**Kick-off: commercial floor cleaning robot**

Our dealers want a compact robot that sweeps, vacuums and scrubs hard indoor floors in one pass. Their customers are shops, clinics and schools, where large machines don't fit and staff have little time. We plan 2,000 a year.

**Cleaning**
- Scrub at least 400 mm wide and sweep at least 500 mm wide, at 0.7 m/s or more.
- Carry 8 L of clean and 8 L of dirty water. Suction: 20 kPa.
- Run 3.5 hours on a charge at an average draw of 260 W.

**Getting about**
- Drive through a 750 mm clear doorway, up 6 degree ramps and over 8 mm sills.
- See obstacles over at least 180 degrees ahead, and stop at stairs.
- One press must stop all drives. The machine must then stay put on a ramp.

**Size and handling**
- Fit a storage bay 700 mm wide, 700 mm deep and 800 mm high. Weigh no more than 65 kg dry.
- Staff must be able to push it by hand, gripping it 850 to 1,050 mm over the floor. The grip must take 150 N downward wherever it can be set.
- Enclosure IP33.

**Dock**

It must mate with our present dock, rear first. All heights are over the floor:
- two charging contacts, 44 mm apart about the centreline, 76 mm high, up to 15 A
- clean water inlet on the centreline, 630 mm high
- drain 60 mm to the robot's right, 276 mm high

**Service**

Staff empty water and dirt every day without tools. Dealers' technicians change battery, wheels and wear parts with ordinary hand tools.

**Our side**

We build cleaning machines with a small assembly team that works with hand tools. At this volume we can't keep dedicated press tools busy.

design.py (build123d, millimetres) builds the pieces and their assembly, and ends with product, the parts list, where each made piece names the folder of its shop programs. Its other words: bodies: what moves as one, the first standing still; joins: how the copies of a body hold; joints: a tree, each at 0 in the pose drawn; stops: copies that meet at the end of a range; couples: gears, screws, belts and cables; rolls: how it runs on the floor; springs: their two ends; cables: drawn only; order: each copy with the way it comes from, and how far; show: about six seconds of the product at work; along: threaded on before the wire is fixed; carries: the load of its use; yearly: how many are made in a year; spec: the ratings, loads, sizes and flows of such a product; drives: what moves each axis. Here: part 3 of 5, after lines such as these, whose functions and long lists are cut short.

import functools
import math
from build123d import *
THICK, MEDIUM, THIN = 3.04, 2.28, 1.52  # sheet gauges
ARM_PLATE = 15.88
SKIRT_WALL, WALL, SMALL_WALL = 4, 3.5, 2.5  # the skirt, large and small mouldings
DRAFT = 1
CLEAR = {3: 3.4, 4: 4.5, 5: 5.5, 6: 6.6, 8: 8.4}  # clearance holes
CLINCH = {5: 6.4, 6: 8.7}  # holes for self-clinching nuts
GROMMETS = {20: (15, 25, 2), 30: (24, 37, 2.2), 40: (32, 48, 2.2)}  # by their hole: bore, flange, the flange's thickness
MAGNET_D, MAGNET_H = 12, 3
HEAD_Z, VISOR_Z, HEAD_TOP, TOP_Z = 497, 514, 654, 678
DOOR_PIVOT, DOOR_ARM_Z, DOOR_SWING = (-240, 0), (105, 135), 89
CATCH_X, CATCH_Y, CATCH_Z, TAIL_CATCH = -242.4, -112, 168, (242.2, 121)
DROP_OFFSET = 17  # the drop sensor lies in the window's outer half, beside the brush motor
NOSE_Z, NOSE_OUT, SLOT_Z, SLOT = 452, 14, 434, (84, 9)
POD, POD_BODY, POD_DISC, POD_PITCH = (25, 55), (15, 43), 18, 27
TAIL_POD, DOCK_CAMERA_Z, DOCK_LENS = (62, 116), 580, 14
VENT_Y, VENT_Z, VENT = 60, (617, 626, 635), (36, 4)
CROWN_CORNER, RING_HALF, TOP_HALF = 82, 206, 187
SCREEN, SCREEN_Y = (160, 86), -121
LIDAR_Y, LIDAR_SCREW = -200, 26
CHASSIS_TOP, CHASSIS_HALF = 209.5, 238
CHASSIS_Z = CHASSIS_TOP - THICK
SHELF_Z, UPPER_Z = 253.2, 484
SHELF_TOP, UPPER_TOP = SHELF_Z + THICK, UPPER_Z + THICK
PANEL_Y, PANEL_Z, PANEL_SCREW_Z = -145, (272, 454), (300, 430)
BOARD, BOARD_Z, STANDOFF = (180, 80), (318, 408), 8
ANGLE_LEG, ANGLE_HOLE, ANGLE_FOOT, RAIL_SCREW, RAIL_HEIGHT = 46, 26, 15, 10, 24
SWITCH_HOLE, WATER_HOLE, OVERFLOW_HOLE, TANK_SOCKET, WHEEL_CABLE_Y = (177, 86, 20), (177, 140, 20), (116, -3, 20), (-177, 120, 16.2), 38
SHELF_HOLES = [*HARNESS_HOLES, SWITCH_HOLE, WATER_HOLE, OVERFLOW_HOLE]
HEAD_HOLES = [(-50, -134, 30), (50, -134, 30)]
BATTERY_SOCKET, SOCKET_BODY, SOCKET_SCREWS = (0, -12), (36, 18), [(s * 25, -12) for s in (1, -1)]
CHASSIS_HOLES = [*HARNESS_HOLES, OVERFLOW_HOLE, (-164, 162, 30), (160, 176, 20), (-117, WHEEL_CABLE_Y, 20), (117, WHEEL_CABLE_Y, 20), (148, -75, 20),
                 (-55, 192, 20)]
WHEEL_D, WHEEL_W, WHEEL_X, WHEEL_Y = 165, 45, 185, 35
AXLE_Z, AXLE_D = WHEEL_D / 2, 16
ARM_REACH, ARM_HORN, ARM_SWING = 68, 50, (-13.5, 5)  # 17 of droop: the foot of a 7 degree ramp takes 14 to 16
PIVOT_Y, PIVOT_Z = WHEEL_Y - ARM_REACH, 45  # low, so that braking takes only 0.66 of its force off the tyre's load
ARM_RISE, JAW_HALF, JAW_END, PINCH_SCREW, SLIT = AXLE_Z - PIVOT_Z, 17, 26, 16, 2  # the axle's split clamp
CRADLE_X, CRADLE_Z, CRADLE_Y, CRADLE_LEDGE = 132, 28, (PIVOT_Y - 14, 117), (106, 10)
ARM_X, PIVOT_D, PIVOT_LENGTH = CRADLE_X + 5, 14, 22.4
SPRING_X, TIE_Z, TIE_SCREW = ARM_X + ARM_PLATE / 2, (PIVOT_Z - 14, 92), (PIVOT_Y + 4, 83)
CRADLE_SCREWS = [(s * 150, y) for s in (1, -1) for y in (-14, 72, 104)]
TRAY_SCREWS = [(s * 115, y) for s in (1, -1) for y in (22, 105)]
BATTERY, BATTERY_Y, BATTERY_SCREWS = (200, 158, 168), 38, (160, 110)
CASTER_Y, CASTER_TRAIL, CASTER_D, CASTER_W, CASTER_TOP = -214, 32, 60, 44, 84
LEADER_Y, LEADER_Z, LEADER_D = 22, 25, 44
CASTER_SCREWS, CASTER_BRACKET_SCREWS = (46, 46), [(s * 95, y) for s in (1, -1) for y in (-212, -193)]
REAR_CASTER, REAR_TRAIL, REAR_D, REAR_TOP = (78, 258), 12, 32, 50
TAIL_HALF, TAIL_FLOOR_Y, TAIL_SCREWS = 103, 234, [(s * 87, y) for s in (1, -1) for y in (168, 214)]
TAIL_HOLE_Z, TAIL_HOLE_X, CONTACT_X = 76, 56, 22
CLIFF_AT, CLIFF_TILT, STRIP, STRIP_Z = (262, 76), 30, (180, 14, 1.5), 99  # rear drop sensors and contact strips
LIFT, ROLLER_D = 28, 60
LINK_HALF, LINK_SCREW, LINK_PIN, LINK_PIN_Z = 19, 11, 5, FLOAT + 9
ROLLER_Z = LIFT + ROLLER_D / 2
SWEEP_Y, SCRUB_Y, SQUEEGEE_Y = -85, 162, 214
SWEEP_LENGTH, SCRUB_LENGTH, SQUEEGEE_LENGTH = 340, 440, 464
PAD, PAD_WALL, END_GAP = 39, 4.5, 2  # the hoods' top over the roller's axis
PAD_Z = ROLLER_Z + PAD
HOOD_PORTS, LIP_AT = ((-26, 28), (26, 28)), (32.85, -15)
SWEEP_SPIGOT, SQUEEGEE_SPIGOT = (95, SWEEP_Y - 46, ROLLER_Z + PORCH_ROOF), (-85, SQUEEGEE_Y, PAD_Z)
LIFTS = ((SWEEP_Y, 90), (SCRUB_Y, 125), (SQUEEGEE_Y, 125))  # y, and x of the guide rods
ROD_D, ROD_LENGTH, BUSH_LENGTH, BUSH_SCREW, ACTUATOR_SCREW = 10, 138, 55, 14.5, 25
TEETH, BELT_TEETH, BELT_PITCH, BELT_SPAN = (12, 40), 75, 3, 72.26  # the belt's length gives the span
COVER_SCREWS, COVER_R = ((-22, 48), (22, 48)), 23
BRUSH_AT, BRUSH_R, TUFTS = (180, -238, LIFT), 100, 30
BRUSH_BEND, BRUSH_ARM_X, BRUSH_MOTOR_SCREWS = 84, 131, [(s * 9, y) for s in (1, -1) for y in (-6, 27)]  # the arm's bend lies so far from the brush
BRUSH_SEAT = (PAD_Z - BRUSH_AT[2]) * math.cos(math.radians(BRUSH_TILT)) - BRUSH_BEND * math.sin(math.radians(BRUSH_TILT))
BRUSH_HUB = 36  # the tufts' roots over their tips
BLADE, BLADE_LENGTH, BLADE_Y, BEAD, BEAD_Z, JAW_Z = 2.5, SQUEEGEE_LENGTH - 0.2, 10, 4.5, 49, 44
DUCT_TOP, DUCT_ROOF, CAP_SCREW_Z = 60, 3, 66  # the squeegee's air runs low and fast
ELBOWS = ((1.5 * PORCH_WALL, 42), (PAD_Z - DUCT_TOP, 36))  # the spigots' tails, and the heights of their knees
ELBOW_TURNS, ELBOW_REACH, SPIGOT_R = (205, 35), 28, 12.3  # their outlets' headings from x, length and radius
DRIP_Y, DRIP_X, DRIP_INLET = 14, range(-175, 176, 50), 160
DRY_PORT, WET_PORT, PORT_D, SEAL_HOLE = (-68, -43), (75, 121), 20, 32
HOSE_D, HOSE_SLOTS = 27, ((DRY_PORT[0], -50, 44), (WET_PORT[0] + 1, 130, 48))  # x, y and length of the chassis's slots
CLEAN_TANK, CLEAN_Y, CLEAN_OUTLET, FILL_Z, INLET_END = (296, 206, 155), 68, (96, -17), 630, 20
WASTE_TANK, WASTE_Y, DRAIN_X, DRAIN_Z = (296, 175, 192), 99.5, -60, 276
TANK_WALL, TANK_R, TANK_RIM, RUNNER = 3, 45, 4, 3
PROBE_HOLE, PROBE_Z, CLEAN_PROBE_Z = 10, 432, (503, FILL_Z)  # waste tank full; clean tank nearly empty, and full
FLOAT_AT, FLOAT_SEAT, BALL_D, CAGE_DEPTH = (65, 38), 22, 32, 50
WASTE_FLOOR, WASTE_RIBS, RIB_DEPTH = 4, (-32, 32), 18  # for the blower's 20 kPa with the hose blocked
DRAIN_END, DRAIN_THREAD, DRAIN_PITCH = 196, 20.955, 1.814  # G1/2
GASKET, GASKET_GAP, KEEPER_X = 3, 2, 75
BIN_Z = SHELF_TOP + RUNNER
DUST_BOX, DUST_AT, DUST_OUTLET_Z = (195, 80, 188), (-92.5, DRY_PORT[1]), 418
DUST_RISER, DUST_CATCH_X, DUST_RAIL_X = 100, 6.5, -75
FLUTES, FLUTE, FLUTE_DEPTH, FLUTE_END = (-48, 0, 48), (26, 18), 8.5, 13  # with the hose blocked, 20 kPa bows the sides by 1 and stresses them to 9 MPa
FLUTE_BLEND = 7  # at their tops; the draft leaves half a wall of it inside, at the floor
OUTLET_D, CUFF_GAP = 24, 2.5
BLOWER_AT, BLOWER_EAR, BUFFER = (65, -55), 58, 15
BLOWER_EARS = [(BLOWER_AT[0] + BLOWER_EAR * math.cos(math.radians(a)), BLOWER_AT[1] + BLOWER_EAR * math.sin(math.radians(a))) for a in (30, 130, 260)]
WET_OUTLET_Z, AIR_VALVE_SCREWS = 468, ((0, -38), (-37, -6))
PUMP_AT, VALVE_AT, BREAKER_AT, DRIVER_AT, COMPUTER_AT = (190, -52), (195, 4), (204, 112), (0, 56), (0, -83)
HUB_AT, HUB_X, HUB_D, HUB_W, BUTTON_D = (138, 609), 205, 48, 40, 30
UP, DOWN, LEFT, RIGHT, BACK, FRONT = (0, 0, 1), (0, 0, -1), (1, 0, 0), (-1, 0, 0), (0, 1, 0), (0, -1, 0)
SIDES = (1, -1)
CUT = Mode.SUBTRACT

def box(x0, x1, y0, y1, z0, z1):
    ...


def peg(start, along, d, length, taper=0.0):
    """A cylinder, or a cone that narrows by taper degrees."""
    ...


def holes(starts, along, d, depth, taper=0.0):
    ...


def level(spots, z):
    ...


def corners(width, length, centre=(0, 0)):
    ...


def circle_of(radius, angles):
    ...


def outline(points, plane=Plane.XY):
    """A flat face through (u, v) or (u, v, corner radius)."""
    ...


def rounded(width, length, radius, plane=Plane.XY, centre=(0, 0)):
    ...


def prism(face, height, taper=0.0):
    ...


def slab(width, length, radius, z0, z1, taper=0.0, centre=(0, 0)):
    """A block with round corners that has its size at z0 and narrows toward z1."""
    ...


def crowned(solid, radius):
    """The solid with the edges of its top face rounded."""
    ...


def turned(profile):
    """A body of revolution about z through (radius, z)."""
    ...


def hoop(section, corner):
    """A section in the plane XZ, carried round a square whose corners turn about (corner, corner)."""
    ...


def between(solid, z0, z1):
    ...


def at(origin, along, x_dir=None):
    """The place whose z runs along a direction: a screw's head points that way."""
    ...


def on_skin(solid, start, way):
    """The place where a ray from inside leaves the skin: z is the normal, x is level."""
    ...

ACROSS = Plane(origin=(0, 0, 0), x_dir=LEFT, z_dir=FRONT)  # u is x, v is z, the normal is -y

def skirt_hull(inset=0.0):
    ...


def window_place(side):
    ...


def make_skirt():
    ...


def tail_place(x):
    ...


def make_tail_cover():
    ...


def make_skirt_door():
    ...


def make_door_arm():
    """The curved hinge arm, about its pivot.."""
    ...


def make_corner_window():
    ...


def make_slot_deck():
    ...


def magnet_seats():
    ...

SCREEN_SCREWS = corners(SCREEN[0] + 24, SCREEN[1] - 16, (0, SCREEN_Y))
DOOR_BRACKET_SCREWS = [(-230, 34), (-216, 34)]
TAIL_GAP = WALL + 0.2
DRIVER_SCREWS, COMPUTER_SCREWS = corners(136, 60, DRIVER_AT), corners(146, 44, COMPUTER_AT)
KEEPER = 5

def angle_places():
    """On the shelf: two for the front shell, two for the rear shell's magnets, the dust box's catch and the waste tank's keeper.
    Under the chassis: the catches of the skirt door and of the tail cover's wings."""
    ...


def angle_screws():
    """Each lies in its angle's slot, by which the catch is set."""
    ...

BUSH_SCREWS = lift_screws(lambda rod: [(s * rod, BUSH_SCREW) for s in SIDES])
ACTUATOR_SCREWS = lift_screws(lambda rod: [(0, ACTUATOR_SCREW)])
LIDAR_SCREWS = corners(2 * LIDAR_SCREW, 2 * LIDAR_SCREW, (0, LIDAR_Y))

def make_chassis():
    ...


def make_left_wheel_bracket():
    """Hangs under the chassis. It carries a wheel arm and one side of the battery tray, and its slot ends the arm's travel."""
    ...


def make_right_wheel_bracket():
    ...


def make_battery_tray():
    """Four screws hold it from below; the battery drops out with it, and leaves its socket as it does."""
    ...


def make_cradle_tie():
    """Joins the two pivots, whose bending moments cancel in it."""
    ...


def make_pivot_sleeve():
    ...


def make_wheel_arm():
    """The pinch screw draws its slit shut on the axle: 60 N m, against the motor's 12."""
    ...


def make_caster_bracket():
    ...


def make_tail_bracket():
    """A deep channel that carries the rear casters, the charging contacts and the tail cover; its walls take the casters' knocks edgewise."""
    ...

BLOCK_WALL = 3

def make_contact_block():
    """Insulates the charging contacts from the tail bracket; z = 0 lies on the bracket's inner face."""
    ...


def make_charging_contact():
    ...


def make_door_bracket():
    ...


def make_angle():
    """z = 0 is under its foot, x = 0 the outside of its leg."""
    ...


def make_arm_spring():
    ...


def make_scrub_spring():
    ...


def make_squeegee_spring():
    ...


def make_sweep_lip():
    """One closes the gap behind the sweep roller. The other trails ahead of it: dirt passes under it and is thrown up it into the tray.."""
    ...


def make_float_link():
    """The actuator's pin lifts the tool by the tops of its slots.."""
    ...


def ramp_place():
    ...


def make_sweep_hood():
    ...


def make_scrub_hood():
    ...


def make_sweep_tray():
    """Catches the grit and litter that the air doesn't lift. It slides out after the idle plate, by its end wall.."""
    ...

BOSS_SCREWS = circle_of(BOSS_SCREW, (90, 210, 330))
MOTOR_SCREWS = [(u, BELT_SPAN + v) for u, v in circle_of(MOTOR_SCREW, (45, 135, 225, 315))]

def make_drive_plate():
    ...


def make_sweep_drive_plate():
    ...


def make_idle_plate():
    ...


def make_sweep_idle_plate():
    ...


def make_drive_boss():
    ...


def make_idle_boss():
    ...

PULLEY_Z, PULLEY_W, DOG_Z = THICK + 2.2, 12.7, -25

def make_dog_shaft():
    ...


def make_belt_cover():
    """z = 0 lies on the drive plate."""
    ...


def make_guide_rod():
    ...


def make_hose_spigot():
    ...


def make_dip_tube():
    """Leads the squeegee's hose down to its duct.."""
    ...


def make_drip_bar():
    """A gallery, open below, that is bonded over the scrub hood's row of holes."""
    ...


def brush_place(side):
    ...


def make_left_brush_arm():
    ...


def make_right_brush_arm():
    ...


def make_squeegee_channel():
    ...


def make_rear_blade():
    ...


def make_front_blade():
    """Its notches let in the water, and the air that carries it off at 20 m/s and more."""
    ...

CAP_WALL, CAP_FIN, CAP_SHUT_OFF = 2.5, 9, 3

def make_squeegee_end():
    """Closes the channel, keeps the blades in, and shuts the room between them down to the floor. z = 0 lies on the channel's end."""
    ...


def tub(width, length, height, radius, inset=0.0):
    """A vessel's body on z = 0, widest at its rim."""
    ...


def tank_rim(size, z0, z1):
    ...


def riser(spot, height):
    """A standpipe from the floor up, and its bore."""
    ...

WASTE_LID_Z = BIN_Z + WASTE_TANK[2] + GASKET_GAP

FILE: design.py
WET_OUTLET_Y = WASTE_Y - WASTE_TANK[1] / 2 - 15
FLOAT_SPOT, FLOAT_Z = (FLOAT_AT[0], FLOAT_AT[1] - WASTE_Y), WASTE_LID_Z - 6


def waste_lid_room():
    return slab(WASTE_TANK[0] - 11.6, WASTE_TANK[1] - 11.6, TANK_R - 5.8, -6, 24.6, 2.6)


def float_socket():
    """The inside of the collar that takes the float's cage; the outlet draws only from here."""
    return peg((*FLOAT_SPOT, -6), UP, 39, 30.6, 0.5)


def outlet_stub(end, way, length):
    """Its chamfered end finds the air valve's cuff."""
    return at(end, way) * turned([(0, 0), (OUTLET_D / 2 - 0.8, 0), (OUTLET_D / 2, 1.2), (OUTLET_D / 2 + length / 110, length), (0, length)])


def make_waste_lid():
    width, length, _ = WASTE_TANK
    outlet = (BLOWER_AT[0], WET_OUTLET_Y - WASTE_Y, WET_OUTLET_Z - WASTE_LID_Z)
    with BuildPart() as lid:
        add([tank_rim(WASTE_TANK, 0, 3), slab(width - 6.4, length - 6.4, TANK_R - 3.2, 0, 27.6, 3),
             slab(width - 6.4, length - 6.4, TANK_R - 3.2, 0, -6, DRAFT)])
        add(outlet_stub(outlet, BACK, 20.5))
        add(waste_lid_room(), mode=CUT)
        add(peg((*FLOAT_SPOT, -6), UP, 42.6, 31, -0.5))
        add(float_socket(), mode=CUT)
        add([slab(2.2, length - 10, 0.5, 25, 25 - RIB_DEPTH, 0.6, (x, 0)) for x in (*WASTE_RIBS, *[3 * x for x in WASTE_RIBS])])
        add(slab(2 * WASTE_RIBS[1], 2.2, 0.5, 25, 25 - RIB_DEPTH, 0.6, (2 * WASTE_RIBS[1], 0)))  # keeps spray from the outlet
        holes([outlet], BACK, 19, 30, 0.5)
    return lid.part


def dust_tub(inset=0.0):
    """The box's body, with three flutes down each long side; they end under the lid's skirt. Its corners are round, inside and out."""
    (mouth, root), (width, length, height), lean = FLUTE, DUST_BOX, math.tan(math.radians(DRAFT))
    top = height - FLUTE_END + inset
    end, side = (size / 2 - inset - (height - top) * lean for size in (width, length))
    flank = [(mouth / 2 + 0.65 * inset, side, FLUTE_BLEND - inset), (root / 2 + 0.65 * inset, side - FLUTE_DEPTH, 2 + inset)]
    flute = [*flank, *[(-u, *rest) for u, *rest in flank[::-1]]]
    corner = 12 - inset - (height - top) * lean
    wall = [(end, side, corner), *[(x + u, *rest) for x in FLUTES[::-1] for u, *rest in flute], (-end, side, corner)]
    with BuildPart() as body:
        extrude(outline(wall + [(-u, -v, r) for u, v, r in wall], Plane((0, 0, top), x_dir=RIGHT, z_dir=DOWN)), top - inset, taper=DRAFT)
        fillet(body.faces().sort_by(Axis.Z)[0].edges(), SMALL_WALL / 2 if inset else 2.5)  # outside, it rides over the seal of its port
        add(between(tub(*DUST_BOX, 12, inset), top, height))
    return body.part


def make_dust_box():
    width, length, height = DUST_BOX
    pipe, bore = riser((DRY_PORT[0] - DUST_AT[0], DRY_PORT[1] - DUST_AT[1]), DUST_RISER)
    outlet, catch = (width / 2 + 14, 0, DUST_OUTLET_Z - BIN_Z), (DUST_CATCH_X - DUST_AT[0], 0, ANGLE_HOLE - RUNNER)
    with BuildPart() as bin_:
        add(dust_tub())
        add([slab(140, 1.8, 0.8, 1, -RUNNER, DRAFT, (0, s * 26)) for s in SIDES])
        add([outlet_stub(outlet, RIGHT, 16), peg(catch, RIGHT, MAGNET_D + 4, 6, -0.5)])
        holes([catch], RIGHT, MAGNET_D + 0.2, MAGNET_H)
        add(dust_tub(SMALL_WALL), mode=CUT)
        add(pipe)
        fillet(bin_.edges(Select.LAST).filter_by(GeomType.CIRCLE).sort_by(Axis.Z)[0], SMALL_WALL / 2)
        add(bore, mode=CUT)
        holes([outlet], RIGHT, PORT_D, 19, 0.5)
    return bin_.part


def make_dust_lid():
    """The step at its skirt's root holds the box's rim apart against the suction. The tab at one corner peels it off."""
    width, length, _ = DUST_BOX
    with BuildPart() as lid:
        add([slab(width, length, 12, 0, SMALL_WALL), slab(26, 24, 6, 0, SMALL_WALL, 0, (width / 2 - 25, -length / 2))])
        add([slab(width - 5.4, length - 5.4, 9.3, 0, -1.4, 0.6), slab(width - 9, length - 9, 7.5, 0, -8, 0.6)])
        add(crowned(slab(width - 13, length - 13, 5.5, 0, -8, -0.6), SMALL_WALL / 2), mode=CUT)
    return lid.part


SEAL_CUFF, SEAL_TIP = 14, (24.4, 1.7)


def make_port_seal():
    """The cuff of a suction hose, which snaps into the shelf from above and lifts out with its hose. The tank rides over its arched lip
    from any side and bends it 0.8; the air under the lip presses it to the tank, the harder the more the blower draws."""
    hole, crest = SEAL_HOLE / 2, RUNNER + 0.8
    lip = [(17, 1.4), (20, crest), (21.4, crest), SEAL_TIP, (23.9, 0.9), (20.7, crest - 1.1), (17.8, 0.5), (17.8, 0)]
    cuff = [(hole + 0.1, 0), (hole + 0.1, -THICK - 0.1), (hole + 0.6, -THICK - 0.7), (hole - 0.4, -SEAL_CUFF), (HOSE_D / 2, -SEAL_CUFF), (HOSE_D / 2 - 0.2, -1.5)]
    with BuildPart() as seal:
        add(turned([(PORT_D / 2, 1.4), *lip, *cuff, (PORT_D / 2, -1.5)]))
    return seal.part


CUFF_SEAT, CUFF_MOUTH = 8, 11


def make_outlet_cuff():
    """Stretched 3 % onto a spigot of the air valve, whose end is z = 0. Its mouth leads an outlet in, and its bead grips that by 0.4 a side."""
    bead = OUTLET_D / 2 - 0.4
    with BuildPart() as cuff:
        add(turned([(12.1, -CUFF_SEAT), (14.3, -CUFF_SEAT), (14.5, CUFF_MOUTH), (13.8, CUFF_MOUTH), (bead, 7), (bead, 6), (12.3, 4), (12.3, 1), (10.5, 1),
                    (10.5, 0), (12.1, 0)]))
    return cuff.part


# ---------------------------------------------------------------- bought parts

def one(*solids, less=()):
    with BuildPart() as part:
        add(list(solids))
        if less:
            add(list(less), mode=CUT)
    return part.part


def rod(d, z0, z1, spot=(0, 0)):
    return peg((*spot, min(z0, z1)), UP, d, abs(z1 - z0))


def ring(inner, outer, z0, z1):
    return turned([(inner / 2, z0), (outer / 2, z0), (outer / 2, z1), (inner / 2, z1)])


def hexagon(flats, z0, z1):
    with BuildPart() as part:
        with BuildSketch(Plane.XY.offset(z0)):
            RegularPolygon(flats / 2, 6, major_radius=False)
        extrude(amount=z1 - z0)
    return part.part


@functools.cache
def screw(name):
    """A screw by its standard's name; the head bears on z = 0."""
    kind, size = name.split()
    d, length = map(float, size.lstrip("M").split("x"))
    r, key = d / 2, {3: 2, 4: 2.5, 5: 3, 6: 4, 8: 5}.get(d, 2)
    shank = [(0, -length), (0.39 * d, -length), (r, 0.12 * d - length), (r, 0)]
    if kind == "ISO4762":
        head = {3: 2.75, 4: 3.5, 5: 4.25, 6: 5, 8: 6.5}[d]
        return turned([*shank, (head, 0), (head, 0.9 * d), (0.9 * head, d), (0, d)]) - hexagon(key + 0.5 * (1 + (d > 4)), 0.45 * d, d)
    if kind == "ISO7380":
        return turned([*shank, (0.95 * d, 0), (0.95 * d, 0.1 * d), (0.8 * d, 0.38 * d, 0.6 * d), (0.39 * d, 0.55 * d), (0, 0.55 * d)]) - hexagon(key,
                0.2 * d, d)
    if kind == "ISO10642":
        return turned([*shank[:3], (r, -0.62 * d), (1.12 * d, 0), (0, 0)]) - hexagon(key, -0.4 * d, 0)
    if kind == "ISO4026":
        return turned([*shank, (0, 0)]) - hexagon(r, -0.4 * d, 0)
    return turned([(0, -length), (0.1 * d, -length), (r, 0.8 * d - length), (r, 0), (0.945 * d, 0), (0.945 * d, 0.48 * d), (0.62 * d, 0.83 * d),
                   (0, 0.83 * d)]) - [box(-r, r, -0.35, 0.35, 0.45 * d, d), box(-0.35, 0.35, -r, r, 0.45 * d, d)]


def nut(d, flats, height):
    return one(hexagon(flats, 0, height), less=[rod(d, 0, height)])


def lock_nut(d):
    flats, height, top = {3: (5.5, 2.4, 4), 5: (8, 4.7, 6.2), 8: (13, 6.8, 9.2)}[d]
    return one(hexagon(flats, 0, height), rod(flats - 0.6, height, top), less=[rod(d, 0, top)])


def clinch_nut(d):
    """Its body stands on z = 0, its shank lies in the sheet."""
    outside, height = {5: (8.7, 2), 6: (11, 4)}[d]
    return one(rod(outside, 0, height), rod(CLINCH[d], -0.9, 0), less=[rod(d, -1, height)])


def grommet(hole):
    """For a panel of 3, whose upper face is z = 0."""
    bore, flange, lip = GROMMETS[hole]
    with BuildPart() as part:
        with Locations((0, 0, lip / 2), (0, 0, -3 - lip / 2)):
            Cylinder(flange / 2, lip)
        fillet(part.edges(), 0.4 * lip)
        add(rod(hole, -3, 0))
        holes([(0, 0, lip)], DOWN, bore, 3 + 2 * lip)
        fillet(part.edges().filter_by(GeomType.CIRCLE).filter_by(lambda edge: abs(edge.radius - bore / 2) < 0.01), 0.2 * lip)
    return part.part


def hose_clip(hose, width):
    """A band with its screw's housing or its ear."""
    return one(ring(hose, hose + 1.2, 0, width), box(hose / 2 + 0.3, hose / 2 + 0.7 * width, -width / 2, width / 2, 0, width))


def spring_pin(d, length):
    return one(ring(0.6 * d, d, 0, length), less=[box(-0.06 * d, 0.06 * d, -d, 0, 0, length)])


LINK_PIN_LENGTH = 46


def make_link_pin():
    groove = LINK_PIN_LENGTH - 3
    return one(rod(8, -2, 0), rod(LINK_PIN - 0.02, 0, LINK_PIN_LENGTH), less=[ring(4, 6, groove - 0.75, groove)])


def make_link_clip():
    return one(ring(4, 9, 0, 0.7), less=[box(-1.67, 1.67, 0, 5, 0, 1)])


def make_door_pivot():
    return one(rod(10, 0, 4.5), rod(5.97, -30, 0), rod(5, -39.5, -30), less=[hexagon(3, 2, 4.5)])


def make_thumb_screw():
    return one(rod(4, -12, 0), rod(8, 0, 6), rod(16, 6, 9.5))


def make_cap_screw():
    return one(rod(4, -12, 0), rod(16, 0, 3.5))


def flanged_bush(bore, outside, flange, length):
    return turned([(bore / 2 + 0.02, 1), (flange / 2, 1), (flange / 2, 0), (outside / 2 + 0.02, 0), (outside / 2 + 0.02, 1 - length),
                   (bore / 2 + 0.02, 1 - length)])


def make_standoff():
    return one(hexagon(5.5, 0, STANDOFF), rod(3, -6, 0), less=[rod(3, STANDOFF - 6, STANDOFF)])


def make_hub_stator():
    """z runs outward from the middle of the wheel. The brake lies on its inner side, with the release lever toward the floor."""
    end, shoulder, face = CRADLE_X - 5 - WHEEL_X, ARM_X + ARM_PLATE - WHEEL_X, -WHEEL_W / 2 - 0.5
    return one(rod(AXLE_D - 0.04, end, 14), rod(112, -13, 13), rod(22, shoulder, face), rod(90, face - 6.5, face), box(-4, 4, -58, -40, face - 4.5, face - 1.5),
               less=[box(-9, 9, -9, -7, ARM_X - WHEEL_X + 1, shoulder - 1), rod(8, end, -30)])


def make_hub_wheel():
    half, radius = WHEEL_W / 2, WHEEL_D / 2
    return one(turned([(8.05, -half), (radius, -half, 7), (radius, half, 7), (66, half), (65, half - 1.5), (62, half - 1.5), (61, half), (0, half),
                       (0, 14.5), (57, 14.5), (57, -13.5), (8.05, -13.5)]),
               less=[rod(6, half - 2, half, spot) for spot in circle_of(54, range(0, 360, 60))])


def make_caster_plate():
    return one(slab(60, 60, 6, CASTER_TOP - 5, CASTER_TOP), rod(50, CASTER_TOP - 11, CASTER_TOP - 5), rod(12, CASTER_TOP - 19, CASTER_TOP - 11),
               less=[rod(5, CASTER_TOP - 5, CASTER_TOP, p) for p in corners(*CASTER_SCREWS)])


def make_caster_leg():
    top = CASTER_TOP - 11.1
    leg = prism(outline([(-24, top - 2), (-CASTER_TRAIL - 10, 22, 9), (LEADER_Y + 10, 16, 9), (24, top - 2)], Plane.YZ.offset(-2.5)), 5)
    return one(rod(50, top - 9, top), leg, less=[rod(12.1, top - 8.1, top), peg((-5, -CASTER_TRAIL, CASTER_D / 2), LEFT, 8.1, 10),
            peg((-5, LEADER_Y, LEADER_Z), LEFT, 8.1, 10)])


def twin_wheels(d, bolt):
    half = CASTER_W / 2
    wheel = turned([(0, 2.6), (d / 2, 2.6, 1), (d / 2, half, 5), (d / 2 - 9, half), (d / 2 - 11, half - 2), (0, half - 2)])
    return one(wheel, Rot(180, 0, 0) * wheel, rod(8, -half, half),
               *([rod(18, -half - 2, half + 2), rod(13, -half - bolt, half + bolt)] if bolt else []))


def make_rear_caster_stem():
    return one(rod(8, REAR_TOP, REAR_TOP + 14), rod(22, REAR_TOP - 4, REAR_TOP), rod(7, REAR_TOP - 11, REAR_TOP - 4))


def make_rear_caster_fork():
    top = REAR_TOP - 4.1
    cheeks = prism(outline([(-9, top - 6), (REAR_TRAIL - 2, 10, 4), (REAR_TRAIL + 7, 14, 4), (9, top - 6)], Plane.YZ.offset(-9)), 18)
    return one(rod(26, top - 9, top), cheeks, less=[box(-7.1, 7.1, -30, 40, 0, top - 9), rod(7.1, top - 7.1, top),
            peg((-10, REAR_TRAIL, REAR_D / 2), LEFT, 4.1, 20)])


def make_rear_caster_wheel():
    return one(turned([(0, -7), (REAR_D / 2, -7, 3), (REAR_D / 2, 7, 3), (0, 7)]), rod(4, -9, 9))


BATTERY_PLUG = CHASSIS_Z - CRADLE_Z - BATTERY[2]  # the height of its contact housing


def make_battery():
    width, length, height = BATTERY
    plug_at = (BATTERY_SOCKET[0], BATTERY_SOCKET[1] - BATTERY_Y)
    return one(slab(width, length, 10, 0, height), slab(SOCKET_BODY[0] - 6.4, SOCKET_BODY[1] - 6.4, 2, height, height + BATTERY_PLUG, 0, plug_at),
               less=[rod(5, 0, 9, p) for p in corners(*BATTERY_SCREWS)])


def make_battery_socket():
    """z = 0 lies on the chassis; its mouth leads the battery's contact housing in."""
    width, length = SOCKET_BODY
    mouth = 2 - BATTERY_PLUG - THICK
    return one(cased(width, length, 8, [(x, 0) for x, _ in SOCKET_SCREWS]), slab(width, length, 3, mouth, 0),
               less=[slab(width - 6, length - 6, 2, mouth, 1.5 - THICK), slab(width - 2, length - 2, 4, mouth, mouth + 2, 45)])


def make_cliff_sensor():
    """It looks down its z axis."""
    return one(slab(10, 22, 2, 0, 18), less=[rod(6, 0, 1, (0, s * 5)) for s in SIDES])


def make_drop_sensor():
    """z = 0 lies on the corner window; the lens behind its rim looks 35 degrees down."""
    lens = outline([(9, 1), (9, -1), (-9, -1 - 18 * math.tan(math.radians(35))), (-9, 1)], Plane.YZ.offset(-6))
    return one(slab(18, 24, 2, -16, 0), less=[prism(lens, 12)])


def make_linear_bush():
    return one(slab(40, 25, 8, -6, 0), rod(19, -BUSH_LENGTH, -6),
               less=[rod(ROD_D + 0.05, -BUSH_LENGTH, 0), *[rod(CLEAR[4], -6, 0, (s * BUSH_SCREW, 0)) for s in SIDES]])


ACTUATOR_LENGTH = 78


def make_actuator_case():
    return one(slab(36, 26, 6, -ACTUATOR_LENGTH, 0), slab(62, 22, 6, -4, 0),
               less=[rod(12.1, -ACTUATOR_LENGTH, -8), *[rod(CLEAR[4], -4, 0, (s * ACTUATOR_SCREW, 0)) for s in SIDES]])


def make_actuator_rod():
    """z = 0 is the pin's axis."""
    return one(rod(12, -6, ACTUATOR_LENGTH - 6), less=[peg((-7, 0, 0), LEFT, LINK_PIN + 0.05, 14)])


def make_roller_motor():
    return one(rod(42, -65, 0), rod(22, 0, 2), less=[rod(5.05, -10, 2), rod(24.2, -56.1, -9.9),
            *[rod(3, -6, 0, (u, v - BELT_SPAN)) for u, v in MOTOR_SCREWS]])


def make_roller_rotor():
    return one(rod(5, -10, PULLEY_Z + PULLEY_W), rod(24, -56, -10), less=[box(2, 3, -3, 3, PULLEY_Z, 30)])


def pulley(teeth, flanged):
    """HTD 3M, for a belt 9 wide."""
    tip = teeth * BELT_PITCH / (2 * math.pi) - 0.38
    with BuildPart() as wheel:
        with BuildSketch(Plane.XY.offset(PULLEY_Z)):
            Circle(tip)
            with PolarLocations(tip - 0.35, teeth):
                Circle(0.95, mode=CUT)
        extrude(amount=PULLEY_W)
        if flanged:
            add([rod(2 * tip + 4, z, z + 1.2) for z in (PULLEY_Z, PULLEY_Z + PULLEY_W - 1.2)])
    return wheel.part


def make_motor_pulley():
    return one(pulley(TEETH[0], flanged=True), less=[rod(5.04, 0, 30) - box(2.02, 3, -3, 3, 0, 30)])


def make_roller_pulley():
    """It has no flanges: the belt is laid round the small pulley, and slid over this one."""
    return one(pulley(TEETH[1], flanged=False), rod(12, 0, PULLEY_Z), less=[rod(8, 0, 30), peg((-25, 0, PULLEY_Z + PULLEY_W / 2), LEFT, 2.5, 50)])


def make_belt():
    def loop(offset):
        small, large = [n * BELT_PITCH / (2 * math.pi) + offset for n in TEETH]
        lean = math.asin((large - small) / BELT_SPAN)
        low, high = [(r * math.cos(lean), v + r * math.sin(lean)) for r, v in ((large, 0), (small, BELT_SPAN))]
        with BuildSketch(Plane.XY.offset(PULLEY_Z + PULLEY_W / 2)) as sketch:
            with BuildLine():
                ThreePointArc(low, (0, -large), (-low[0], low[1]))
                Line((-low[0], low[1]), (-high[0], high[1]))
                ThreePointArc((-high[0], high[1]), (0, BELT_SPAN + small), high)
                Line(high, low)
            make_face()
        return sketch.sketch
    with BuildPart() as belt:
        extrude(loop(0.8) - loop(-0.37), 4.5, both=True)
    return belt.part


def roller(length, bristles):
    """The drive end has a slot for the dog's pin, the other a stub axle."""
    end = length / 2 + END_GAP
    room = [rod(38, end - 18, end), peg((0, 0, length / 2), DOWN, 42, 2, 45), rod(12.1, end - 32, end), box(-10.5, 10.5, -2.05, 2.05, end + DOG_Z - 3, end), rod(38, -end, 11 - end)]
    return one(one(rod(44, -length / 2, length / 2), *bristles, less=room), rod(12, 7 - end, 12 - end), rod(8, 0.5 - end, 7 - end))


def make_sweep_roller():
    half = SWEEP_LENGTH / 2
    return roller(SWEEP_LENGTH, [Rot(0, 0, turn) * box(20, ROLLER_D / 2 - 0.1, -2, 2, -half, half) for turn in range(0, 360, 45)])


def make_scrub_roller():
    return roller(SCRUB_LENGTH, [rod(ROLLER_D, -SCRUB_LENGTH / 2, SCRUB_LENGTH / 2)])


BRUSH_MOTOR_Z = BRUSH_SEAT + THICK


def make_brush_motor():
    z = BRUSH_MOTOR_Z
    return one(slab(32, 46, 8, z, z + 25, 0, (0, 11)), peg((0, 33, z + 13), BACK, 24, 32),
               less=[rod(6.05, z, z + 15), *[rod(3, z, z + 6, p) for p in BRUSH_MOTOR_SCREWS]])


def make_brush_shaft():
    z = BRUSH_HUB
    return one(rod(6, z, BRUSH_MOTOR_Z + 14.9), less=[box(2.5, 4, -3, 3, z, z + 16), rod(3, z, z + 7)])


def make_side_brush():
    z = BRUSH_HUB
    root, tip = Vector(11, 0, z), Vector(BRUSH_R, 0, 0)
    tufts = [Rot(0, 0, k * 360 / TUFTS) * peg(root, tip - root, 3, (tip - root).length) for k in range(TUFTS)]
    return one(turned([(0, z - 8), (13, z - 8), (17, z - 6), (17, z + 3), (11, z + 7), (9, z + 15), (0, z + 15)]), *tufts,
               less=[rod(6.05, z, z + 15) - box(2.55, 4, -4, 4, z, z + 16), rod(CLEAR[3], z - 8, z), rod(6.4, z - 8, z - 5)])


def make_pod():
    rim = slab(*POD, 20, -0.8, 1.8)
    return one(rim, slab(*POD_BODY, 20, -13, -0.8), less=[Pos(0, s * POD_PITCH / 2) * ring(POD_DISC - 2.4, POD_DISC, 0.4, 2) for s in SIDES])


def make_lidar():
    return one(slab(64, 64, 5, 0, 5), turned([(0, 5), (27, 5), (27, 11), (24, 13), (23, 41, 3), (0, 41)]),
               less=[rod(CLEAR[3], 0, 5, p) for p in corners(2 * LIDAR_SCREW, 2 * LIDAR_SCREW)])


def make_camera():
    """z = 0 is its back."""
    return one(slab(90, 24, 8, 0, 23), less=[*[rod(3, 0, 6, (s * 22, 0)) for s in SIDES], *[rod(9, 22, 23, (x, 0)) for x in (-26, -8, 8, 26)]])


def make_floor_camera():
    return one(prism(rounded(SLOT[0] - 0.1, SLOT[1] - 0.1, 9, ACROSS.offset(205), (0, SLOT_Z)), 12, -DRAFT),
               prism(rounded(SLOT[0] - 0.1, SLOT[1] - 0.1, 9, ACROSS.offset(192), (0, SLOT_Z)), 13))


def make_screen():
    under = TOP_Z - 3
    return one(slab(SCREEN[0] + 12, SCREEN[1] + 10, 3, under - 8.5, under, 0, (0, SCREEN_Y)),
               *[slab(SCREEN[0] + 34, 10, 3, under - 8.5, under - 6.5, 0, (0, y)) for _, y in SCREEN_SCREWS[:2]],
               less=[rod(3.2, under - 9, under, p) for p in SCREEN_SCREWS])


def make_stop_button():
    return one(turned([(0, 20), (15, 20, 2.5), (15, 10), (12.5, 9), (12.5, 0), (8, 0), (8, -14), (6.5, -14), (6.5, -38), (0, -38)]))


def make_lamp_strip():
    return one(hoop(outline([(189, 0), (191.5, 0), (191.5, 8), (189, 8)], Plane.XZ), CROWN_CORNER))


def cased(width, length, height, spots, foot=2):
    """A unit in a case, with flanges for its screws."""
    across, along = [2 * max(abs(p[k]) for p in spots) + 10 for k in (0, 1)]
    return one(slab(width, length, 4, 0, height), slab(across, along, 3, 0, foot), less=[rod(CLEAR[4], 0, foot, p) for p in spots])


def make_wheel_driver():
    return one(cased(122, 76, 28, corners(136, 60)), less=[box(x - 2, x + 2, -40, 40, 22, 28) for x in range(-48, 49, 8)])


def make_computer():
    return one(cased(132, 64, 48, corners(146, 44)), less=[box(x - 2, x + 2, -40, 40, 38, 48) for x in range(-56, 57, 8)])


def make_pump():
    return one(cased(32, 30, 26, [(22, 0), (-22, 0)]), rod(27, 26, 64), *[peg((s * 8, 15, 14), BACK, 6, 8) for s in SIDES])


def make_water_valve():
    return one(cased(22, 22, 44, [(17, 0), (-17, 0)]), peg((0, -18, 14), BACK, 6, 36))


def make_main_switch():
    return one(cased(24, 38, 44, [(0, 26), (0, -26)]), box(-5, 5, -8, 8, 44, 50))


BLOWER_Z, BLOWER_H = SHELF_TOP + BUFFER, 110


def make_blower():
    ears = [(x - BLOWER_AT[0], y - BLOWER_AT[1]) for x, y in BLOWER_EARS]
    return one(turned([(0, -10), (15, -10), (15, 0), (50, 0), (50, 14), (42, 18), (42, 70), (50, 74), (50, BLOWER_H, 8), (15, BLOWER_H),
                       (15, BLOWER_H + 12), (0, BLOWER_H + 12)]), *[rod(18, 0, 3, p) for p in ears],
               less=[rod(26, -10, 12), rod(26, BLOWER_H - 12, BLOWER_H + 12), *[rod(CLEAR[4], 0, 3, p) for p in ears],
                     *[rod(4, BLOWER_H - 8, BLOWER_H, p) for p in AIR_VALVE_SCREWS]])


def make_buffer():
    return one(rod(15, 0, BUFFER), rod(4, -10, 0), less=[rod(4, BUFFER - 4, BUFFER)])


DRY_OUTLET_X = DUST_AT[0] + DUST_BOX[0] / 2 + 14


def make_air_valve():
    """Joins the blower to the dust box, to the waste tank, or, with its flap between, to both: so it sweeps and scrubs in one pass."""
    (x, y), low = BLOWER_AT, BLOWER_Z + BLOWER_H
    wet, dry = (x, WET_OUTLET_Y - CUFF_GAP, WET_OUTLET_Z), (DRY_OUTLET_X + CUFF_GAP, DUST_AT[1], DUST_OUTLET_Z)
    lugs = [(x + u, y + v) for u, v in AIR_VALVE_SCREWS]
    return one(slab(62, 66, 6, low, WET_OUTLET_Z + 13, 0, (x, y)), peg(wet, FRONT, 25, 18), peg(dry, LEFT, 25, 14),
               box(x + 30, x + 48, y - 14, y + 14, 420, 450), *[rod(16, low, low + 3, p) for p in lugs],
               less=[rod(30, low, low + 12, (x, y)), slab(56, 60, 4, low + 12, WET_OUTLET_Z + 10, 0, (x, y)), peg(wet, FRONT, PORT_D, 22),
                     peg(dry, LEFT, PORT_D, 18), *[rod(CLEAR[4], low, low + 3, p) for p in lugs]])


def make_drain_valve():
    """z runs from the tank's boss, on whose face its O-ring seals, to the dock."""
    return one(rod(DRAIN_THREAD, -12, 0), rod(27, 0, 30), rod(18, 30, 41), box(12, 52, -13, 13, 0, 30), less=[rod(14, -12, 41)])


BALL_Z = BALL_D / 2 - CAGE_DEPTH
BALL_RISE = round(4 - math.sqrt(BALL_D ** 2 - FLOAT_SEAT ** 2) / 2 - BALL_Z, 2)


def make_float_cage():
    """Its head plugs into the waste lid's collar, whose mouth is z = 0."""
    room, seat = BALL_D / 2 + 0.3, FLOAT_SEAT / 2
    return one(turned([(seat, 10), (19.45, 10), (19.54, 0), (18, 0), (18, -CAGE_DEPTH - 2), (6, -CAGE_DEPTH - 2), (6, -CAGE_DEPTH - 1.1), (room, -CAGE_DEPTH - 1.1),
                       (room, 4), (seat, 4)]), rod(8, -CAGE_DEPTH - 2, -CAGE_DEPTH), box(-8, 8, -1, 1, -CAGE_DEPTH - 2, -CAGE_DEPTH - 1.1),
               less=[Rot(0, 0, turn) * box(14, 20, -2.5, 2.5, 4 - CAGE_DEPTH, -2) for turn in range(0, 360, 30)])


def make_float_ball():
    """Rising water or foam lifts it onto the cage's seat, and shuts the blower off from the tank."""
    with BuildPart() as ball:
        Sphere(BALL_D / 2)
    return ball.part


def make_level_probe():
    """Two electrodes, which feel water and foam, in a rubber plug; z runs out of the tank's wall."""
    return one(rod(16, 0, 8), rod(PROBE_HOLE + 0.4, -TANK_WALL - 0.5, 0), *[rod(2, -18, 0, (s * 2.8, 0)) for s in SIDES])


def make_tank_socket():
    return one(rod(20, 0, 2.5), rod(16, -14, 0), rod(14, 2.5, 9), less=[rod(10.1, -4, 9)])


def make_tank_plug():
    return one(rod(10, -4, 9), turned([(0, 9), (8, 9), (8, 24), (4, 38), (0, 38)]))


GLAND_WAYS, GLAND_H = [(5.5 * (k % 3 - 1), 5.5 * (k // 3) - 2) for k in range(5)], 8


def make_cable_gland():
    """Slit to its five holes, it is laid round the leads and pressed into the shelf, whose upper face is z = 0."""
    return one(turned([(0, GLAND_H), (18.5, GLAND_H, 3), (18.5, 0), (15.2, 0), (15.2, -THICK - 1), (14.2, -THICK - 3), (0, -THICK - 3)]),
               less=[rod(4, -10, GLAND_H, way) for way in GLAND_WAYS])


def make_dock_camera():
    """z = 0 lies on the inside of the head shell."""
    return one(slab(32, 32, 3, -12, 0), rod(DOCK_LENS - 0.6, 0, WALL - 0.5))


def make_inlet_valve():
    """A duckbill, which lets the dock's water in and none out; z runs into the tank."""
    return one(rod(14, -1.2, 0), rod(11.5, 0, 7), peg((0, 0, 7), UP, 9, 10, 19), less=[rod(7, -1.2, 7), peg((0, 0, 7), UP, 7, 8.5, 19)])


def make_lid_clip():
    """Holds the waste lid's flange down on the tank's; x = 0 is the flanges' edge."""
    return one(box(-3.5, 0.9, -15, 15, -GASKET_GAP - 3.8, 3.8), less=[box(-4, 0.1, -16, 16, -GASKET_GAP - 3, 3)])


def make_waste_filter():
    """A basket that sits on the standpipe's taper, under the lid."""
    return one(turned([(12.55, 0), (18.5, 0), (18.5, 62), (0, 62), (0, 61.2), (17.7, 61.2), (17.7, 3), (12.52, 3)]),
               less=[Rot(0, 0, turn) * box(15, 20, -1.5, 1.5, 8, 56) for turn in range(0, 360, 30)])


def make_dust_filter():
    """A pleated cartridge of 0.07 square metres; z runs into the dust box."""
    return one(rod(52, 5, 130), less=[rod(22, 5, 126), *[Rot(0, 0, turn) * box(14, 27, -1, 1, 9, 126) for turn in range(0, 360, 15)]])


def make_filter_neck():
    """The cartridge's rubber neck, which is plugged into the box's outlet from inside, and pulls out by hand once the lid is off."""
    return one(rod(PORT_D + 0.4, -10, 0), rod(30, 0, 5), less=[rod(16, -10, 5)])


def make_dust_seal():
    """Foam tape round the lid's skirt, which the box squeezes to two thirds."""
    width, length, _ = DUST_BOX
    return one(slab(width - 3.1, length - 3.1, 10.45, -7.5, -1.5), less=[slab(width - 9.1, length - 9.1, 7.45, -8, 0)])


# ---------------------------------------------------------------- places

def screws(name, points, way):
    return [at(point, way) * screw(name) for point in points]


def deck_place(k):
    """The middle of the sweep roller (0), whose belt is on the left, or of the scrub roller (1)."""
    side = SIDES[k]
    return at((0, LIFTS[k][0], ROLLER_Z), (side, 0, 0), (0, side, 0))


def end_place(k, idle=False):
    return deck_place(k) * Rot(0, 180 * idle, 0) * Pos(0, 0, (SWEEP_LENGTH, SCRUB_LENGTH)[k] / 2 + END_GAP)


def on_ends(piece, spots=((0, 0),), z=0.0, idle=False):
    return [end_place(k, idle) * Pos(u, v, z) * piece for k in (0, 1) for u, v in spots]


def bearings(piece):
    """For each roller, two in the drive boss and one in the idle boss."""
    return [end_place(k, idle) * Pos(0, 0, z) * piece for k in (0, 1) for idle, z in ((False, -14), (False, -7), (True, -7))]


def wheel_place(side):
    return at((side * WHEEL_X, WHEEL_Y, AXLE_Z), (side, 0, 0), (0, side, 0))


def pivot_place(side, x, way=1):
    return at((side * x, PIVOT_Y, PIVOT_Z), (side * way, 0, 0))

def link_pin_place(k):
    return at((LINK_HALF + THIN + 0.5, LIFTS[k][0], PAD_Z + LINK_PIN_Z), RIGHT, BACK)


def hub_place(side):
    return at((side * HUB_X, *HUB_AT), (side, 0, 0), (0, 0, -side))


def blade_place(side):
    return at((0, SQUEEGEE_Y + side * BLADE_Y, 0), LEFT, BACK)


def cap_place(side):
    return at((side * SQUEEGEE_LENGTH / 2, SQUEEGEE_Y, 0), (side, 0, 0), (0, side, 0))


def board_place(k):
    return at((0, PANEL_Y + THICK + STANDOFF, BOARD_Z[k]), BACK, RIGHT)


def contact_place(x=0):
    return tail_place(0) * Pos(-x, 0, -TAIL_GAP - THICK)


SPIGOTS = [Location(spot, (0, 0, turn)) for spot, turn in zip((SWEEP_SPIGOT, SQUEEGEE_SPIGOT), ELBOW_TURNS)]
OUTLETS = [place * at((ELBOW_REACH, 0, knee), LEFT, UP) for place, (_, knee) in zip(SPIGOTS, ELBOWS)]
CUFFS = [at((DRY_OUTLET_X + CUFF_GAP, DUST_AT[1], DUST_OUTLET_Z), RIGHT), at((BLOWER_AT[0], WET_OUTLET_Y - CUFF_GAP, WET_OUTLET_Z), BACK)]
CLEAN_TOP = UPPER_TOP + CLEAN_TANK[2]
STRIP_PLACES = [on_skin(skirt_hull(wall), (0, 0, STRIP_Z), way) for wall, way in ((SKIRT_WALL, FRONT), (WALL, BACK))]
FILTER_PLACE = at((DUST_AT[0] + DUST_BOX[0] / 2 - SMALL_WALL - 0.7, DUST_AT[1], DUST_OUTLET_Z), RIGHT)
SPEAKER_AT = (VENT_Y, VENT_Z[1])
PROBES = [on_skin(Pos(0, WASTE_Y, BIN_Z) * tub(*WASTE_TANK, TANK_R), (DRAIN_X, WASTE_Y, PROBE_Z), BACK),
          *[on_skin(Pos(0, CLEAN_Y, UPPER_TOP) * tub(*CLEAN_TANK, TANK_R), (DRAIN_X, CLEAN_Y, z), BACK) for z in CLEAN_PROBE_Z]]
MAGNETS = [((CATCH_X, CATCH_Y, CATCH_Z), RIGHT), *[(p, BACK) for p in magnet_seats()], ((DUST_CATCH_X, DUST_AT[1], SHELF_TOP + ANGLE_HOLE), RIGHT),
           *[((s * TAIL_CATCH[0], TAIL_CATCH[1], CATCH_Z), (s, 0, 0)) for s in SIDES]]
CABLE_HOLES = [(x, y, z, d) for z, spots in ((CHASSIS_Z, CHASSIS_HOLES), (SHELF_Z, SHELF_HOLES)) for x, y, d in spots]
WATER_ENDS = [at((*CLEAN_OUTLET, UPPER_TOP - 9), DOWN), *[at((PUMP_AT[0] + s * 8, PUMP_AT[1] + 17, SHELF_TOP + 14), BACK, UP) for s in (-1, 1)],
              *[at((VALVE_AT[0], VALVE_AT[1] + s * 12, SHELF_TOP + 14), (0, s, 0), UP) for s in (-1, 1)], at((DRIP_INLET, SCRUB_Y + DRIP_Y, PAD_Z + 11), UP)]


def grommets(hole):
    return [Pos(x, y, z + THICK) * piece for piece in [grommet(hole)] for x, y, z, d in CABLE_HOLES if d == hole]


def clinch_nuts(d, points, way):
    return [at(point, way) * clinch_nut(d) for point in points]


if __name__ == "__main__":
    assembly = Compound(children=[
        Pos(0, 0, CHASSIS_Z) * make_chassis(),  # Chassis-1
        Pos() * make_left_wheel_bracket(),  # Left wheel bracket-1
        Pos() * make_right_wheel_bracket(),  # Right wheel bracket-1
        *screws("ISO7380 M5x10", level(CRADLE_SCREWS, CHASSIS_TOP), UP),  # Cradle screw
        *clinch_nuts(5, level(CRADLE_SCREWS, CHASSIS_Z - THICK), DOWN),  # Cradle nut
        Pos() * make_cradle_tie(),  # Cradle tie-1
        *[at((s * CRADLE_X, *TIE_SCREW), (s, 0, 0)) * screw("ISO7380 M5x10") for s in SIDES],  # Tie screw
        *[at((s * (CRADLE_X - 2 * THICK), *TIE_SCREW), (-s, 0, 0)) * clinch_nut(5) for s in SIDES],  # Tie nut
        *grommets(20),  # Small grommet
        *grommets(30),  # Medium grommet
        *grommets(40),  # Large grommet
        *[Pos(x, y, UPPER_TOP) * make_cable_gland() for x, y, _ in HEAD_HOLES],  # Cable gland
        Pos(0, 0, CRADLE_Z - THICK) * make_battery_tray(),  # Battery tray-1
        *screws("ISO7380 M5x10", level(TRAY_SCREWS, CRADLE_Z - THICK), DOWN),  # Tray screw
        *clinch_nuts(5, level(TRAY_SCREWS, CRADLE_Z + THICK), UP),  # Tray nut
        Pos(0, BATTERY_Y, CRADLE_Z) * make_battery(),  # Battery-1
        Pos(*BATTERY_SOCKET, CHASSIS_TOP) * make_battery_socket(),  # Battery socket-1
        *screws("ISO7380 M4x6", level(SOCKET_SCREWS, CHASSIS_TOP + 2), UP),  # Socket screw
        *screws("ISO7380 M5x10", level(corners(*BATTERY_SCREWS, (0, BATTERY_Y)), CRADLE_Z - THICK), DOWN),  # Battery screw
        *[Plane.YZ.offset(s * (ARM_X + ARM_PLATE / 2)).location * Pos(PIVOT_Y, PIVOT_Z) * arm for arm in [make_wheel_arm()] for s in SIDES],  # Wheel arm
        *[pivot_place(s, x, way) * flanged_bush(PIVOT_D, PIVOT_D + 2, 22, 8) for s in SIDES for x, way in ((ARM_X, -1), (ARM_X + ARM_PLATE, 1))],  # Arm bush
        *[pivot_place(s, CRADLE_X) * make_pivot_sleeve() for s in SIDES],  # Pivot sleeve
        *[pivot_place(s, CRADLE_X + PIVOT_LENGTH) * ring(8.4, 24, 0, 2) for s in SIDES],  # Pivot washer
        *[pivot_place(s, CRADLE_X + PIVOT_LENGTH + 2) * screw("ISO7380 M8x40") for s in SIDES],  # Pivot screw
        *[pivot_place(s, CRADLE_X - 2 * THICK, -1) * lock_nut(8) for s in SIDES],  # Pivot nut
        *[Pos(s * SPRING_X, WHEEL_Y, AXLE_Z + ARM_HORN) * make_arm_spring() for s in SIDES],  # Arm spring
        *screws("ISO4762 M8x16", [(s * SPRING_X, WHEEL_Y, CHASSIS_Z - THICK) for s in SIDES], DOWN),  # Upper spring screw
        *[Pos(s * SPRING_X, WHEEL_Y, CHASSIS_TOP) * lock_nut(8) for s in SIDES],  # Spring nut
        *screws("ISO4762 M8x12", [(s * SPRING_X, WHEEL_Y, AXLE_Z + ARM_HORN) for s in SIDES], UP),  # Lower spring screw
        *[wheel_place(s) * make_hub_stator() for s in SIDES],  # Hub motor stator
        *[wheel_place(s) * make_hub_wheel() for s in SIDES],  # Hub motor wheel
        *screws("ISO4026 M8x10", [(s * SPRING_X, WHEEL_Y, AXLE_Z - JAW_HALF) for s in SIDES], DOWN),  # Axle screw
        *screws("ISO4762 M8x30", [(s * SPRING_X, WHEEL_Y + PINCH_SCREW, AXLE_Z - JAW_HALF) for s in SIDES], DOWN),  # Pinch screw
        Pos() * make_caster_bracket(),  # Caster bracket-1
        *screws("ISO7380 M5x10", level(CASTER_BRACKET_SCREWS + TAIL_SCREWS, CHASSIS_TOP), UP),  # Bracket screw
        *clinch_nuts(5, level(CASTER_BRACKET_SCREWS + TAIL_SCREWS, CHASSIS_Z - THICK), DOWN),  # Bracket nut
        Pos(0, CASTER_Y) * make_caster_plate(),  # Caster plate-1
        Pos(0, CASTER_Y) * make_caster_leg(),  # Caster leg-1
        at((0, CASTER_Y - CASTER_TRAIL, CASTER_D / 2), LEFT) * twin_wheels(CASTER_D, 10),  # Caster wheels-1
        at((0, CASTER_Y + LEADER_Y, LEADER_Z), LEFT) * twin_wheels(LEADER_D, 0),  # Caster leaders-1
        *screws("ISO7380 M5x8", level(corners(*CASTER_SCREWS, (0, CASTER_Y)), CASTER_TOP + THICK), UP),  # Caster screw
        Pos() * make_tail_bracket(),  # Tail bracket-1
        *[Pos(s * REAR_CASTER[0], REAR_CASTER[1]) * make_rear_caster_stem() for s in SIDES],  # Rear caster stem
        *[Pos(s * REAR_CASTER[0], REAR_CASTER[1]) * make_rear_caster_fork() for s in SIDES],  # Rear caster fork
        *[at((s * REAR_CASTER[0], REAR_CASTER[1] + REAR_TRAIL, REAR_D / 2), LEFT) * make_rear_caster_wheel() for s in SIDES],  # Rear caster wheel
        *[Pos(s * REAR_CASTER[0], REAR_CASTER[1], REAR_TOP + THICK) * lock_nut(8) for s in SIDES],  # Caster nut
        *[Location((s * (TAIL_HALF + 5), *CLIFF_AT), (CLIFF_TILT, 0, 0)) * make_cliff_sensor() for s in SIDES],  # Cliff sensor
        contact_place() * make_contact_block(),  # Contact block-1
        *[contact_place(s * CONTACT_X) * Pos(0, 0, 3.6) * make_charging_contact() for s in SIDES],  # Charging contact
        *[contact_place(s * CONTACT_X) * Pos(0, 0, 1.1 - 4.7) * nut(5, 8, 4.7) for s in SIDES],  # Contact nut
        contact_place() * at((0, 0, -BLOCK_WALL), DOWN) * screw("ISO7380 M4x6"),  # Contact screw-1
        Pos() * make_door_bracket(),  # Door bracket-1
        *screws("ISO7380 M4x6", level(DOOR_BRACKET_SCREWS, CHASSIS_Z - MEDIUM), DOWN),  # Door bracket screw
        *[place * angle for angle in [make_angle()] for place in angle_places()],  # Angle
        *[place * screw("ISO7380 M4x6") for k, place in enumerate(angle_screws()) if k != KEEPER],  # Angle screw
        angle_screws()[KEEPER] * make_thumb_screw(),  # Keeper screw-1
        *[Pos(s * x, y, CHASSIS_Z) * make_linear_bush() for y, x in LIFTS for s in SIDES],  # Linear bush
        *screws("ISO4762 M4x10", level(BUSH_SCREWS, CHASSIS_Z - 6), DOWN),  # Bush screw
        *[Pos(0, y, CHASSIS_Z) * make_actuator_case() for y, _ in LIFTS],  # Lift actuator
        *[Pos(0, y, PAD_Z + LINK_PIN_Z) * make_actuator_rod() for y, _ in LIFTS],  # Lift rod
        *screws("ISO4762 M4x8", level(ACTUATOR_SCREWS, CHASSIS_Z - 4), DOWN),  # Actuator screw
        *[Pos(s * x, y, PAD_Z) * guide for guide in [make_guide_rod()] for y, x in LIFTS for s in SIDES],  # Guide rod
        *screws("ISO7380 M5x12", [(s * x, y, PAD_Z - PAD_WALL) for y, x in LIFTS for s in SIDES], DOWN),  # Guide screw
        *[Pos(s * LIFTS[1][1], SCRUB_Y, PAD_Z) * make_scrub_spring() for s in SIDES],  # Scrub spring
        *[Pos(s * LIFTS[2][1], SQUEEGEE_Y, PAD_Z) * make_squeegee_spring() for s in SIDES],  # Squeegee spring
        *[Pos(0, y, PAD_Z) * link for link in [make_float_link()] for y, _ in LIFTS],  # Float link
        *screws("ISO7380 M4x6", [(s * LINK_SCREW, y, PAD_Z + THIN) for y, _ in LIFTS for s in SIDES], UP),  # Link screw
        *[link_pin_place(k) * make_link_pin() for k in range(3)],  # Link pin
        *[link_pin_place(k) * Pos(0, 0, LINK_PIN_LENGTH - 3.72) * make_link_clip() for k in range(3)],  # Link clip
        *[deck_place(0) * place * make_sweep_lip() for place in (Pos(*LIP_AT), ramp_place())],  # Sweep lip
        deck_place(0) * make_sweep_tray(),  # Sweep tray-1
        deck_place(0) * make_sweep_hood(),  # Sweep hood-1
        deck_place(1) * make_scrub_hood(),  # Scrub hood-1
        deck_place(0) * make_sweep_roller(),  # Sweep roller-1
        deck_place(1) * make_scrub_roller(),  # Scrub roller-1
        end_place(0) * make_sweep_drive_plate(),  # Sweep drive plate-1
        end_place(1) * make_drive_plate(),  # Drive plate-1
        end_place(0, idle=True) * make_sweep_idle_plate(),  # Sweep idle plate-1
        end_place(1, idle=True) * make_idle_plate(),  # Idle plate-1
        *on_ends(make_drive_boss()),  # Drive boss
        *on_ends(make_idle_boss(), idle=True),  # Idle boss
        *bearings(ring(12.6, 22, 0, 7)),  # Bearing outer
        *bearings(ring(8, 12.5, 0, 7)),  # Bearing inner
        *on_ends(screw("ISO7380 M3x10"), BOSS_SCREWS, THICK),  # Drive boss screw
        *on_ends(screw("ISO7380 M3x10"), BOSS_SCREWS, THICK, True),  # Idle boss screw
        *on_ends(screw("ISO7380 M4x12"), HOOD_PORTS, THICK),  # Plate screw
        *on_ends(make_thumb_screw(), HOOD_PORTS, THICK, True),  # Thumb screw
        *on_ends(make_dog_shaft()),  # Dog shaft
        *[end_place(k) * at((-10, 0, DOG_Z), LEFT) * spring_pin(4, 20) for k in (0, 1)],  # Dog pin
        *on_ends(make_roller_pulley()),  # Roller pulley
        *[end_place(k) * at((-12, 0, PULLEY_Z + PULLEY_W / 2), LEFT) * spring_pin(2.5, 24) for k in (0, 1)],  # Pulley pin
        *on_ends(make_roller_motor(), [(0, BELT_SPAN)]),  # Roller motor
        *on_ends(make_roller_rotor(), [(0, BELT_SPAN)]),  # Roller rotor
        *on_ends(screw("ISO7380 M3x8"), MOTOR_SCREWS, THICK),  # Motor screw
        *on_ends(make_motor_pulley(), [(0, BELT_SPAN)]),  # Motor pulley
        *on_ends(make_belt()),  # Belt
        *on_ends(make_belt_cover(), z=THICK),  # Belt cover
        *on_ends(screw("ISO7380 M3x5"), COVER_SCREWS, THICK + 2),  # Cover screw
        Pos(0, SCRUB_Y + DRIP_Y, PAD_Z) * make_drip_bar(),  # Drip bar-1
        Pos() * make_left_brush_arm(),  # Left brush arm-1
        Pos() * make_right_brush_arm(),  # Right brush arm-1
        *screws("ISO7380 M4x10", [(s * BRUSH_ARM_X, SWEEP_Y + k * 13, PAD_Z + THICK) for s in SIDES for k in SIDES], UP),  # Brush arm screw
        *[brush_place(s) * make_brush_motor() for s in SIDES],  # Brush motor
        *[brush_place(s) * make_brush_shaft() for s in SIDES],  # Brush shaft
        *[brush_place(s) * at((u, v, BRUSH_SEAT), DOWN) * screw("ISO7380 M3x8") for s in SIDES for u, v in BRUSH_MOTOR_SCREWS],  # Brush motor screw
        *[brush_place(s) * brush for brush in [make_side_brush()] for s in SIDES],  # Side brush
        *[brush_place(s) * at((0, 0, BRUSH_HUB - 5), DOWN) * screw("ISO7380 M3x10") for s in SIDES],  # Brush screw
        Pos(0, SQUEEGEE_Y) * make_squeegee_channel(),  # Squeegee channel-1
        blade_place(-1) * make_front_blade(),  # Front blade-1
        blade_place(1) * make_rear_blade(),  # Rear blade-1
        *[cap_place(s) * make_squeegee_end() for s in SIDES],  # Squeegee end
        *[cap_place(s) * Pos(0, CAP_SCREW_Z, CAP_WALL) * make_cap_screw() for s in SIDES],  # End screw
        SPIGOTS[0] * make_hose_spigot(),  # Hose spigot-1
        SPIGOTS[1] * make_dip_tube(),  # Dip tube-1
        *[place * Pos(0, 0, -10) * hose_clip(HOSE_D, 8) for place in OUTLETS],  # Hose clip
        *[place * hose_clip(8, 5) for place in WATER_ENDS],  # Ear clip
        at((*OVERFLOW_HOLE[:2], UPPER_TOP - 8), DOWN, FRONT) * hose_clip(14, 6),  # Overflow clip-1
        Pos(*DRIVER_AT, CHASSIS_TOP) * make_wheel_driver(),  # Wheel driver-1
        *screws("ISO7380 M4x6", level(DRIVER_SCREWS, CHASSIS_TOP + 2), UP),  # Driver screw
        Pos(0, LIDAR_Y, CHASSIS_TOP) * make_lidar(),  # Lidar-1
        *screws("ISO7380 M3x8", level(LIDAR_SCREWS, CHASSIS_TOP + 5), UP),  # Lidar screw
        Pos() * make_skirt(),  # Skirt-1
        *[window_place(s) * pane for pane in [make_corner_window()] for s in SIDES],  # Corner window
        *[window_place(s) * Pos(s * DROP_OFFSET, 0, -4) * make_drop_sensor() for s in SIDES],  # Drop sensor
        *[place * slab(*STRIP[:2], 2, -STRIP[2], 0) for place in STRIP_PLACES],  # Contact strip
        Pos() * make_tail_cover(),  # Tail cover-1
        *[tail_place(s * TAIL_HOLE_X) * screw("ISO7380 M4x8") for s in SIDES],  # Tail screw
        Pos() * make_skirt_door(),  # Skirt door-1
        Pos(*DOOR_PIVOT, DOOR_ARM_Z[0]) * make_door_arm(),  # Door arm-1
        at((*DOOR_PIVOT, DOOR_ARM_Z[0]), DOWN) * make_door_pivot(),  # Door pivot-1
        Pos(*DOOR_PIVOT, DOOR_ARM_Z[1] + MEDIUM) * lock_nut(5),  # Door nut-1
        *[at(point, way) * rod(MAGNET_D, 0, MAGNET_H) for point, way in MAGNETS],  # Magnet
        Pos() * make_slot_deck(),  # Slot deck-1
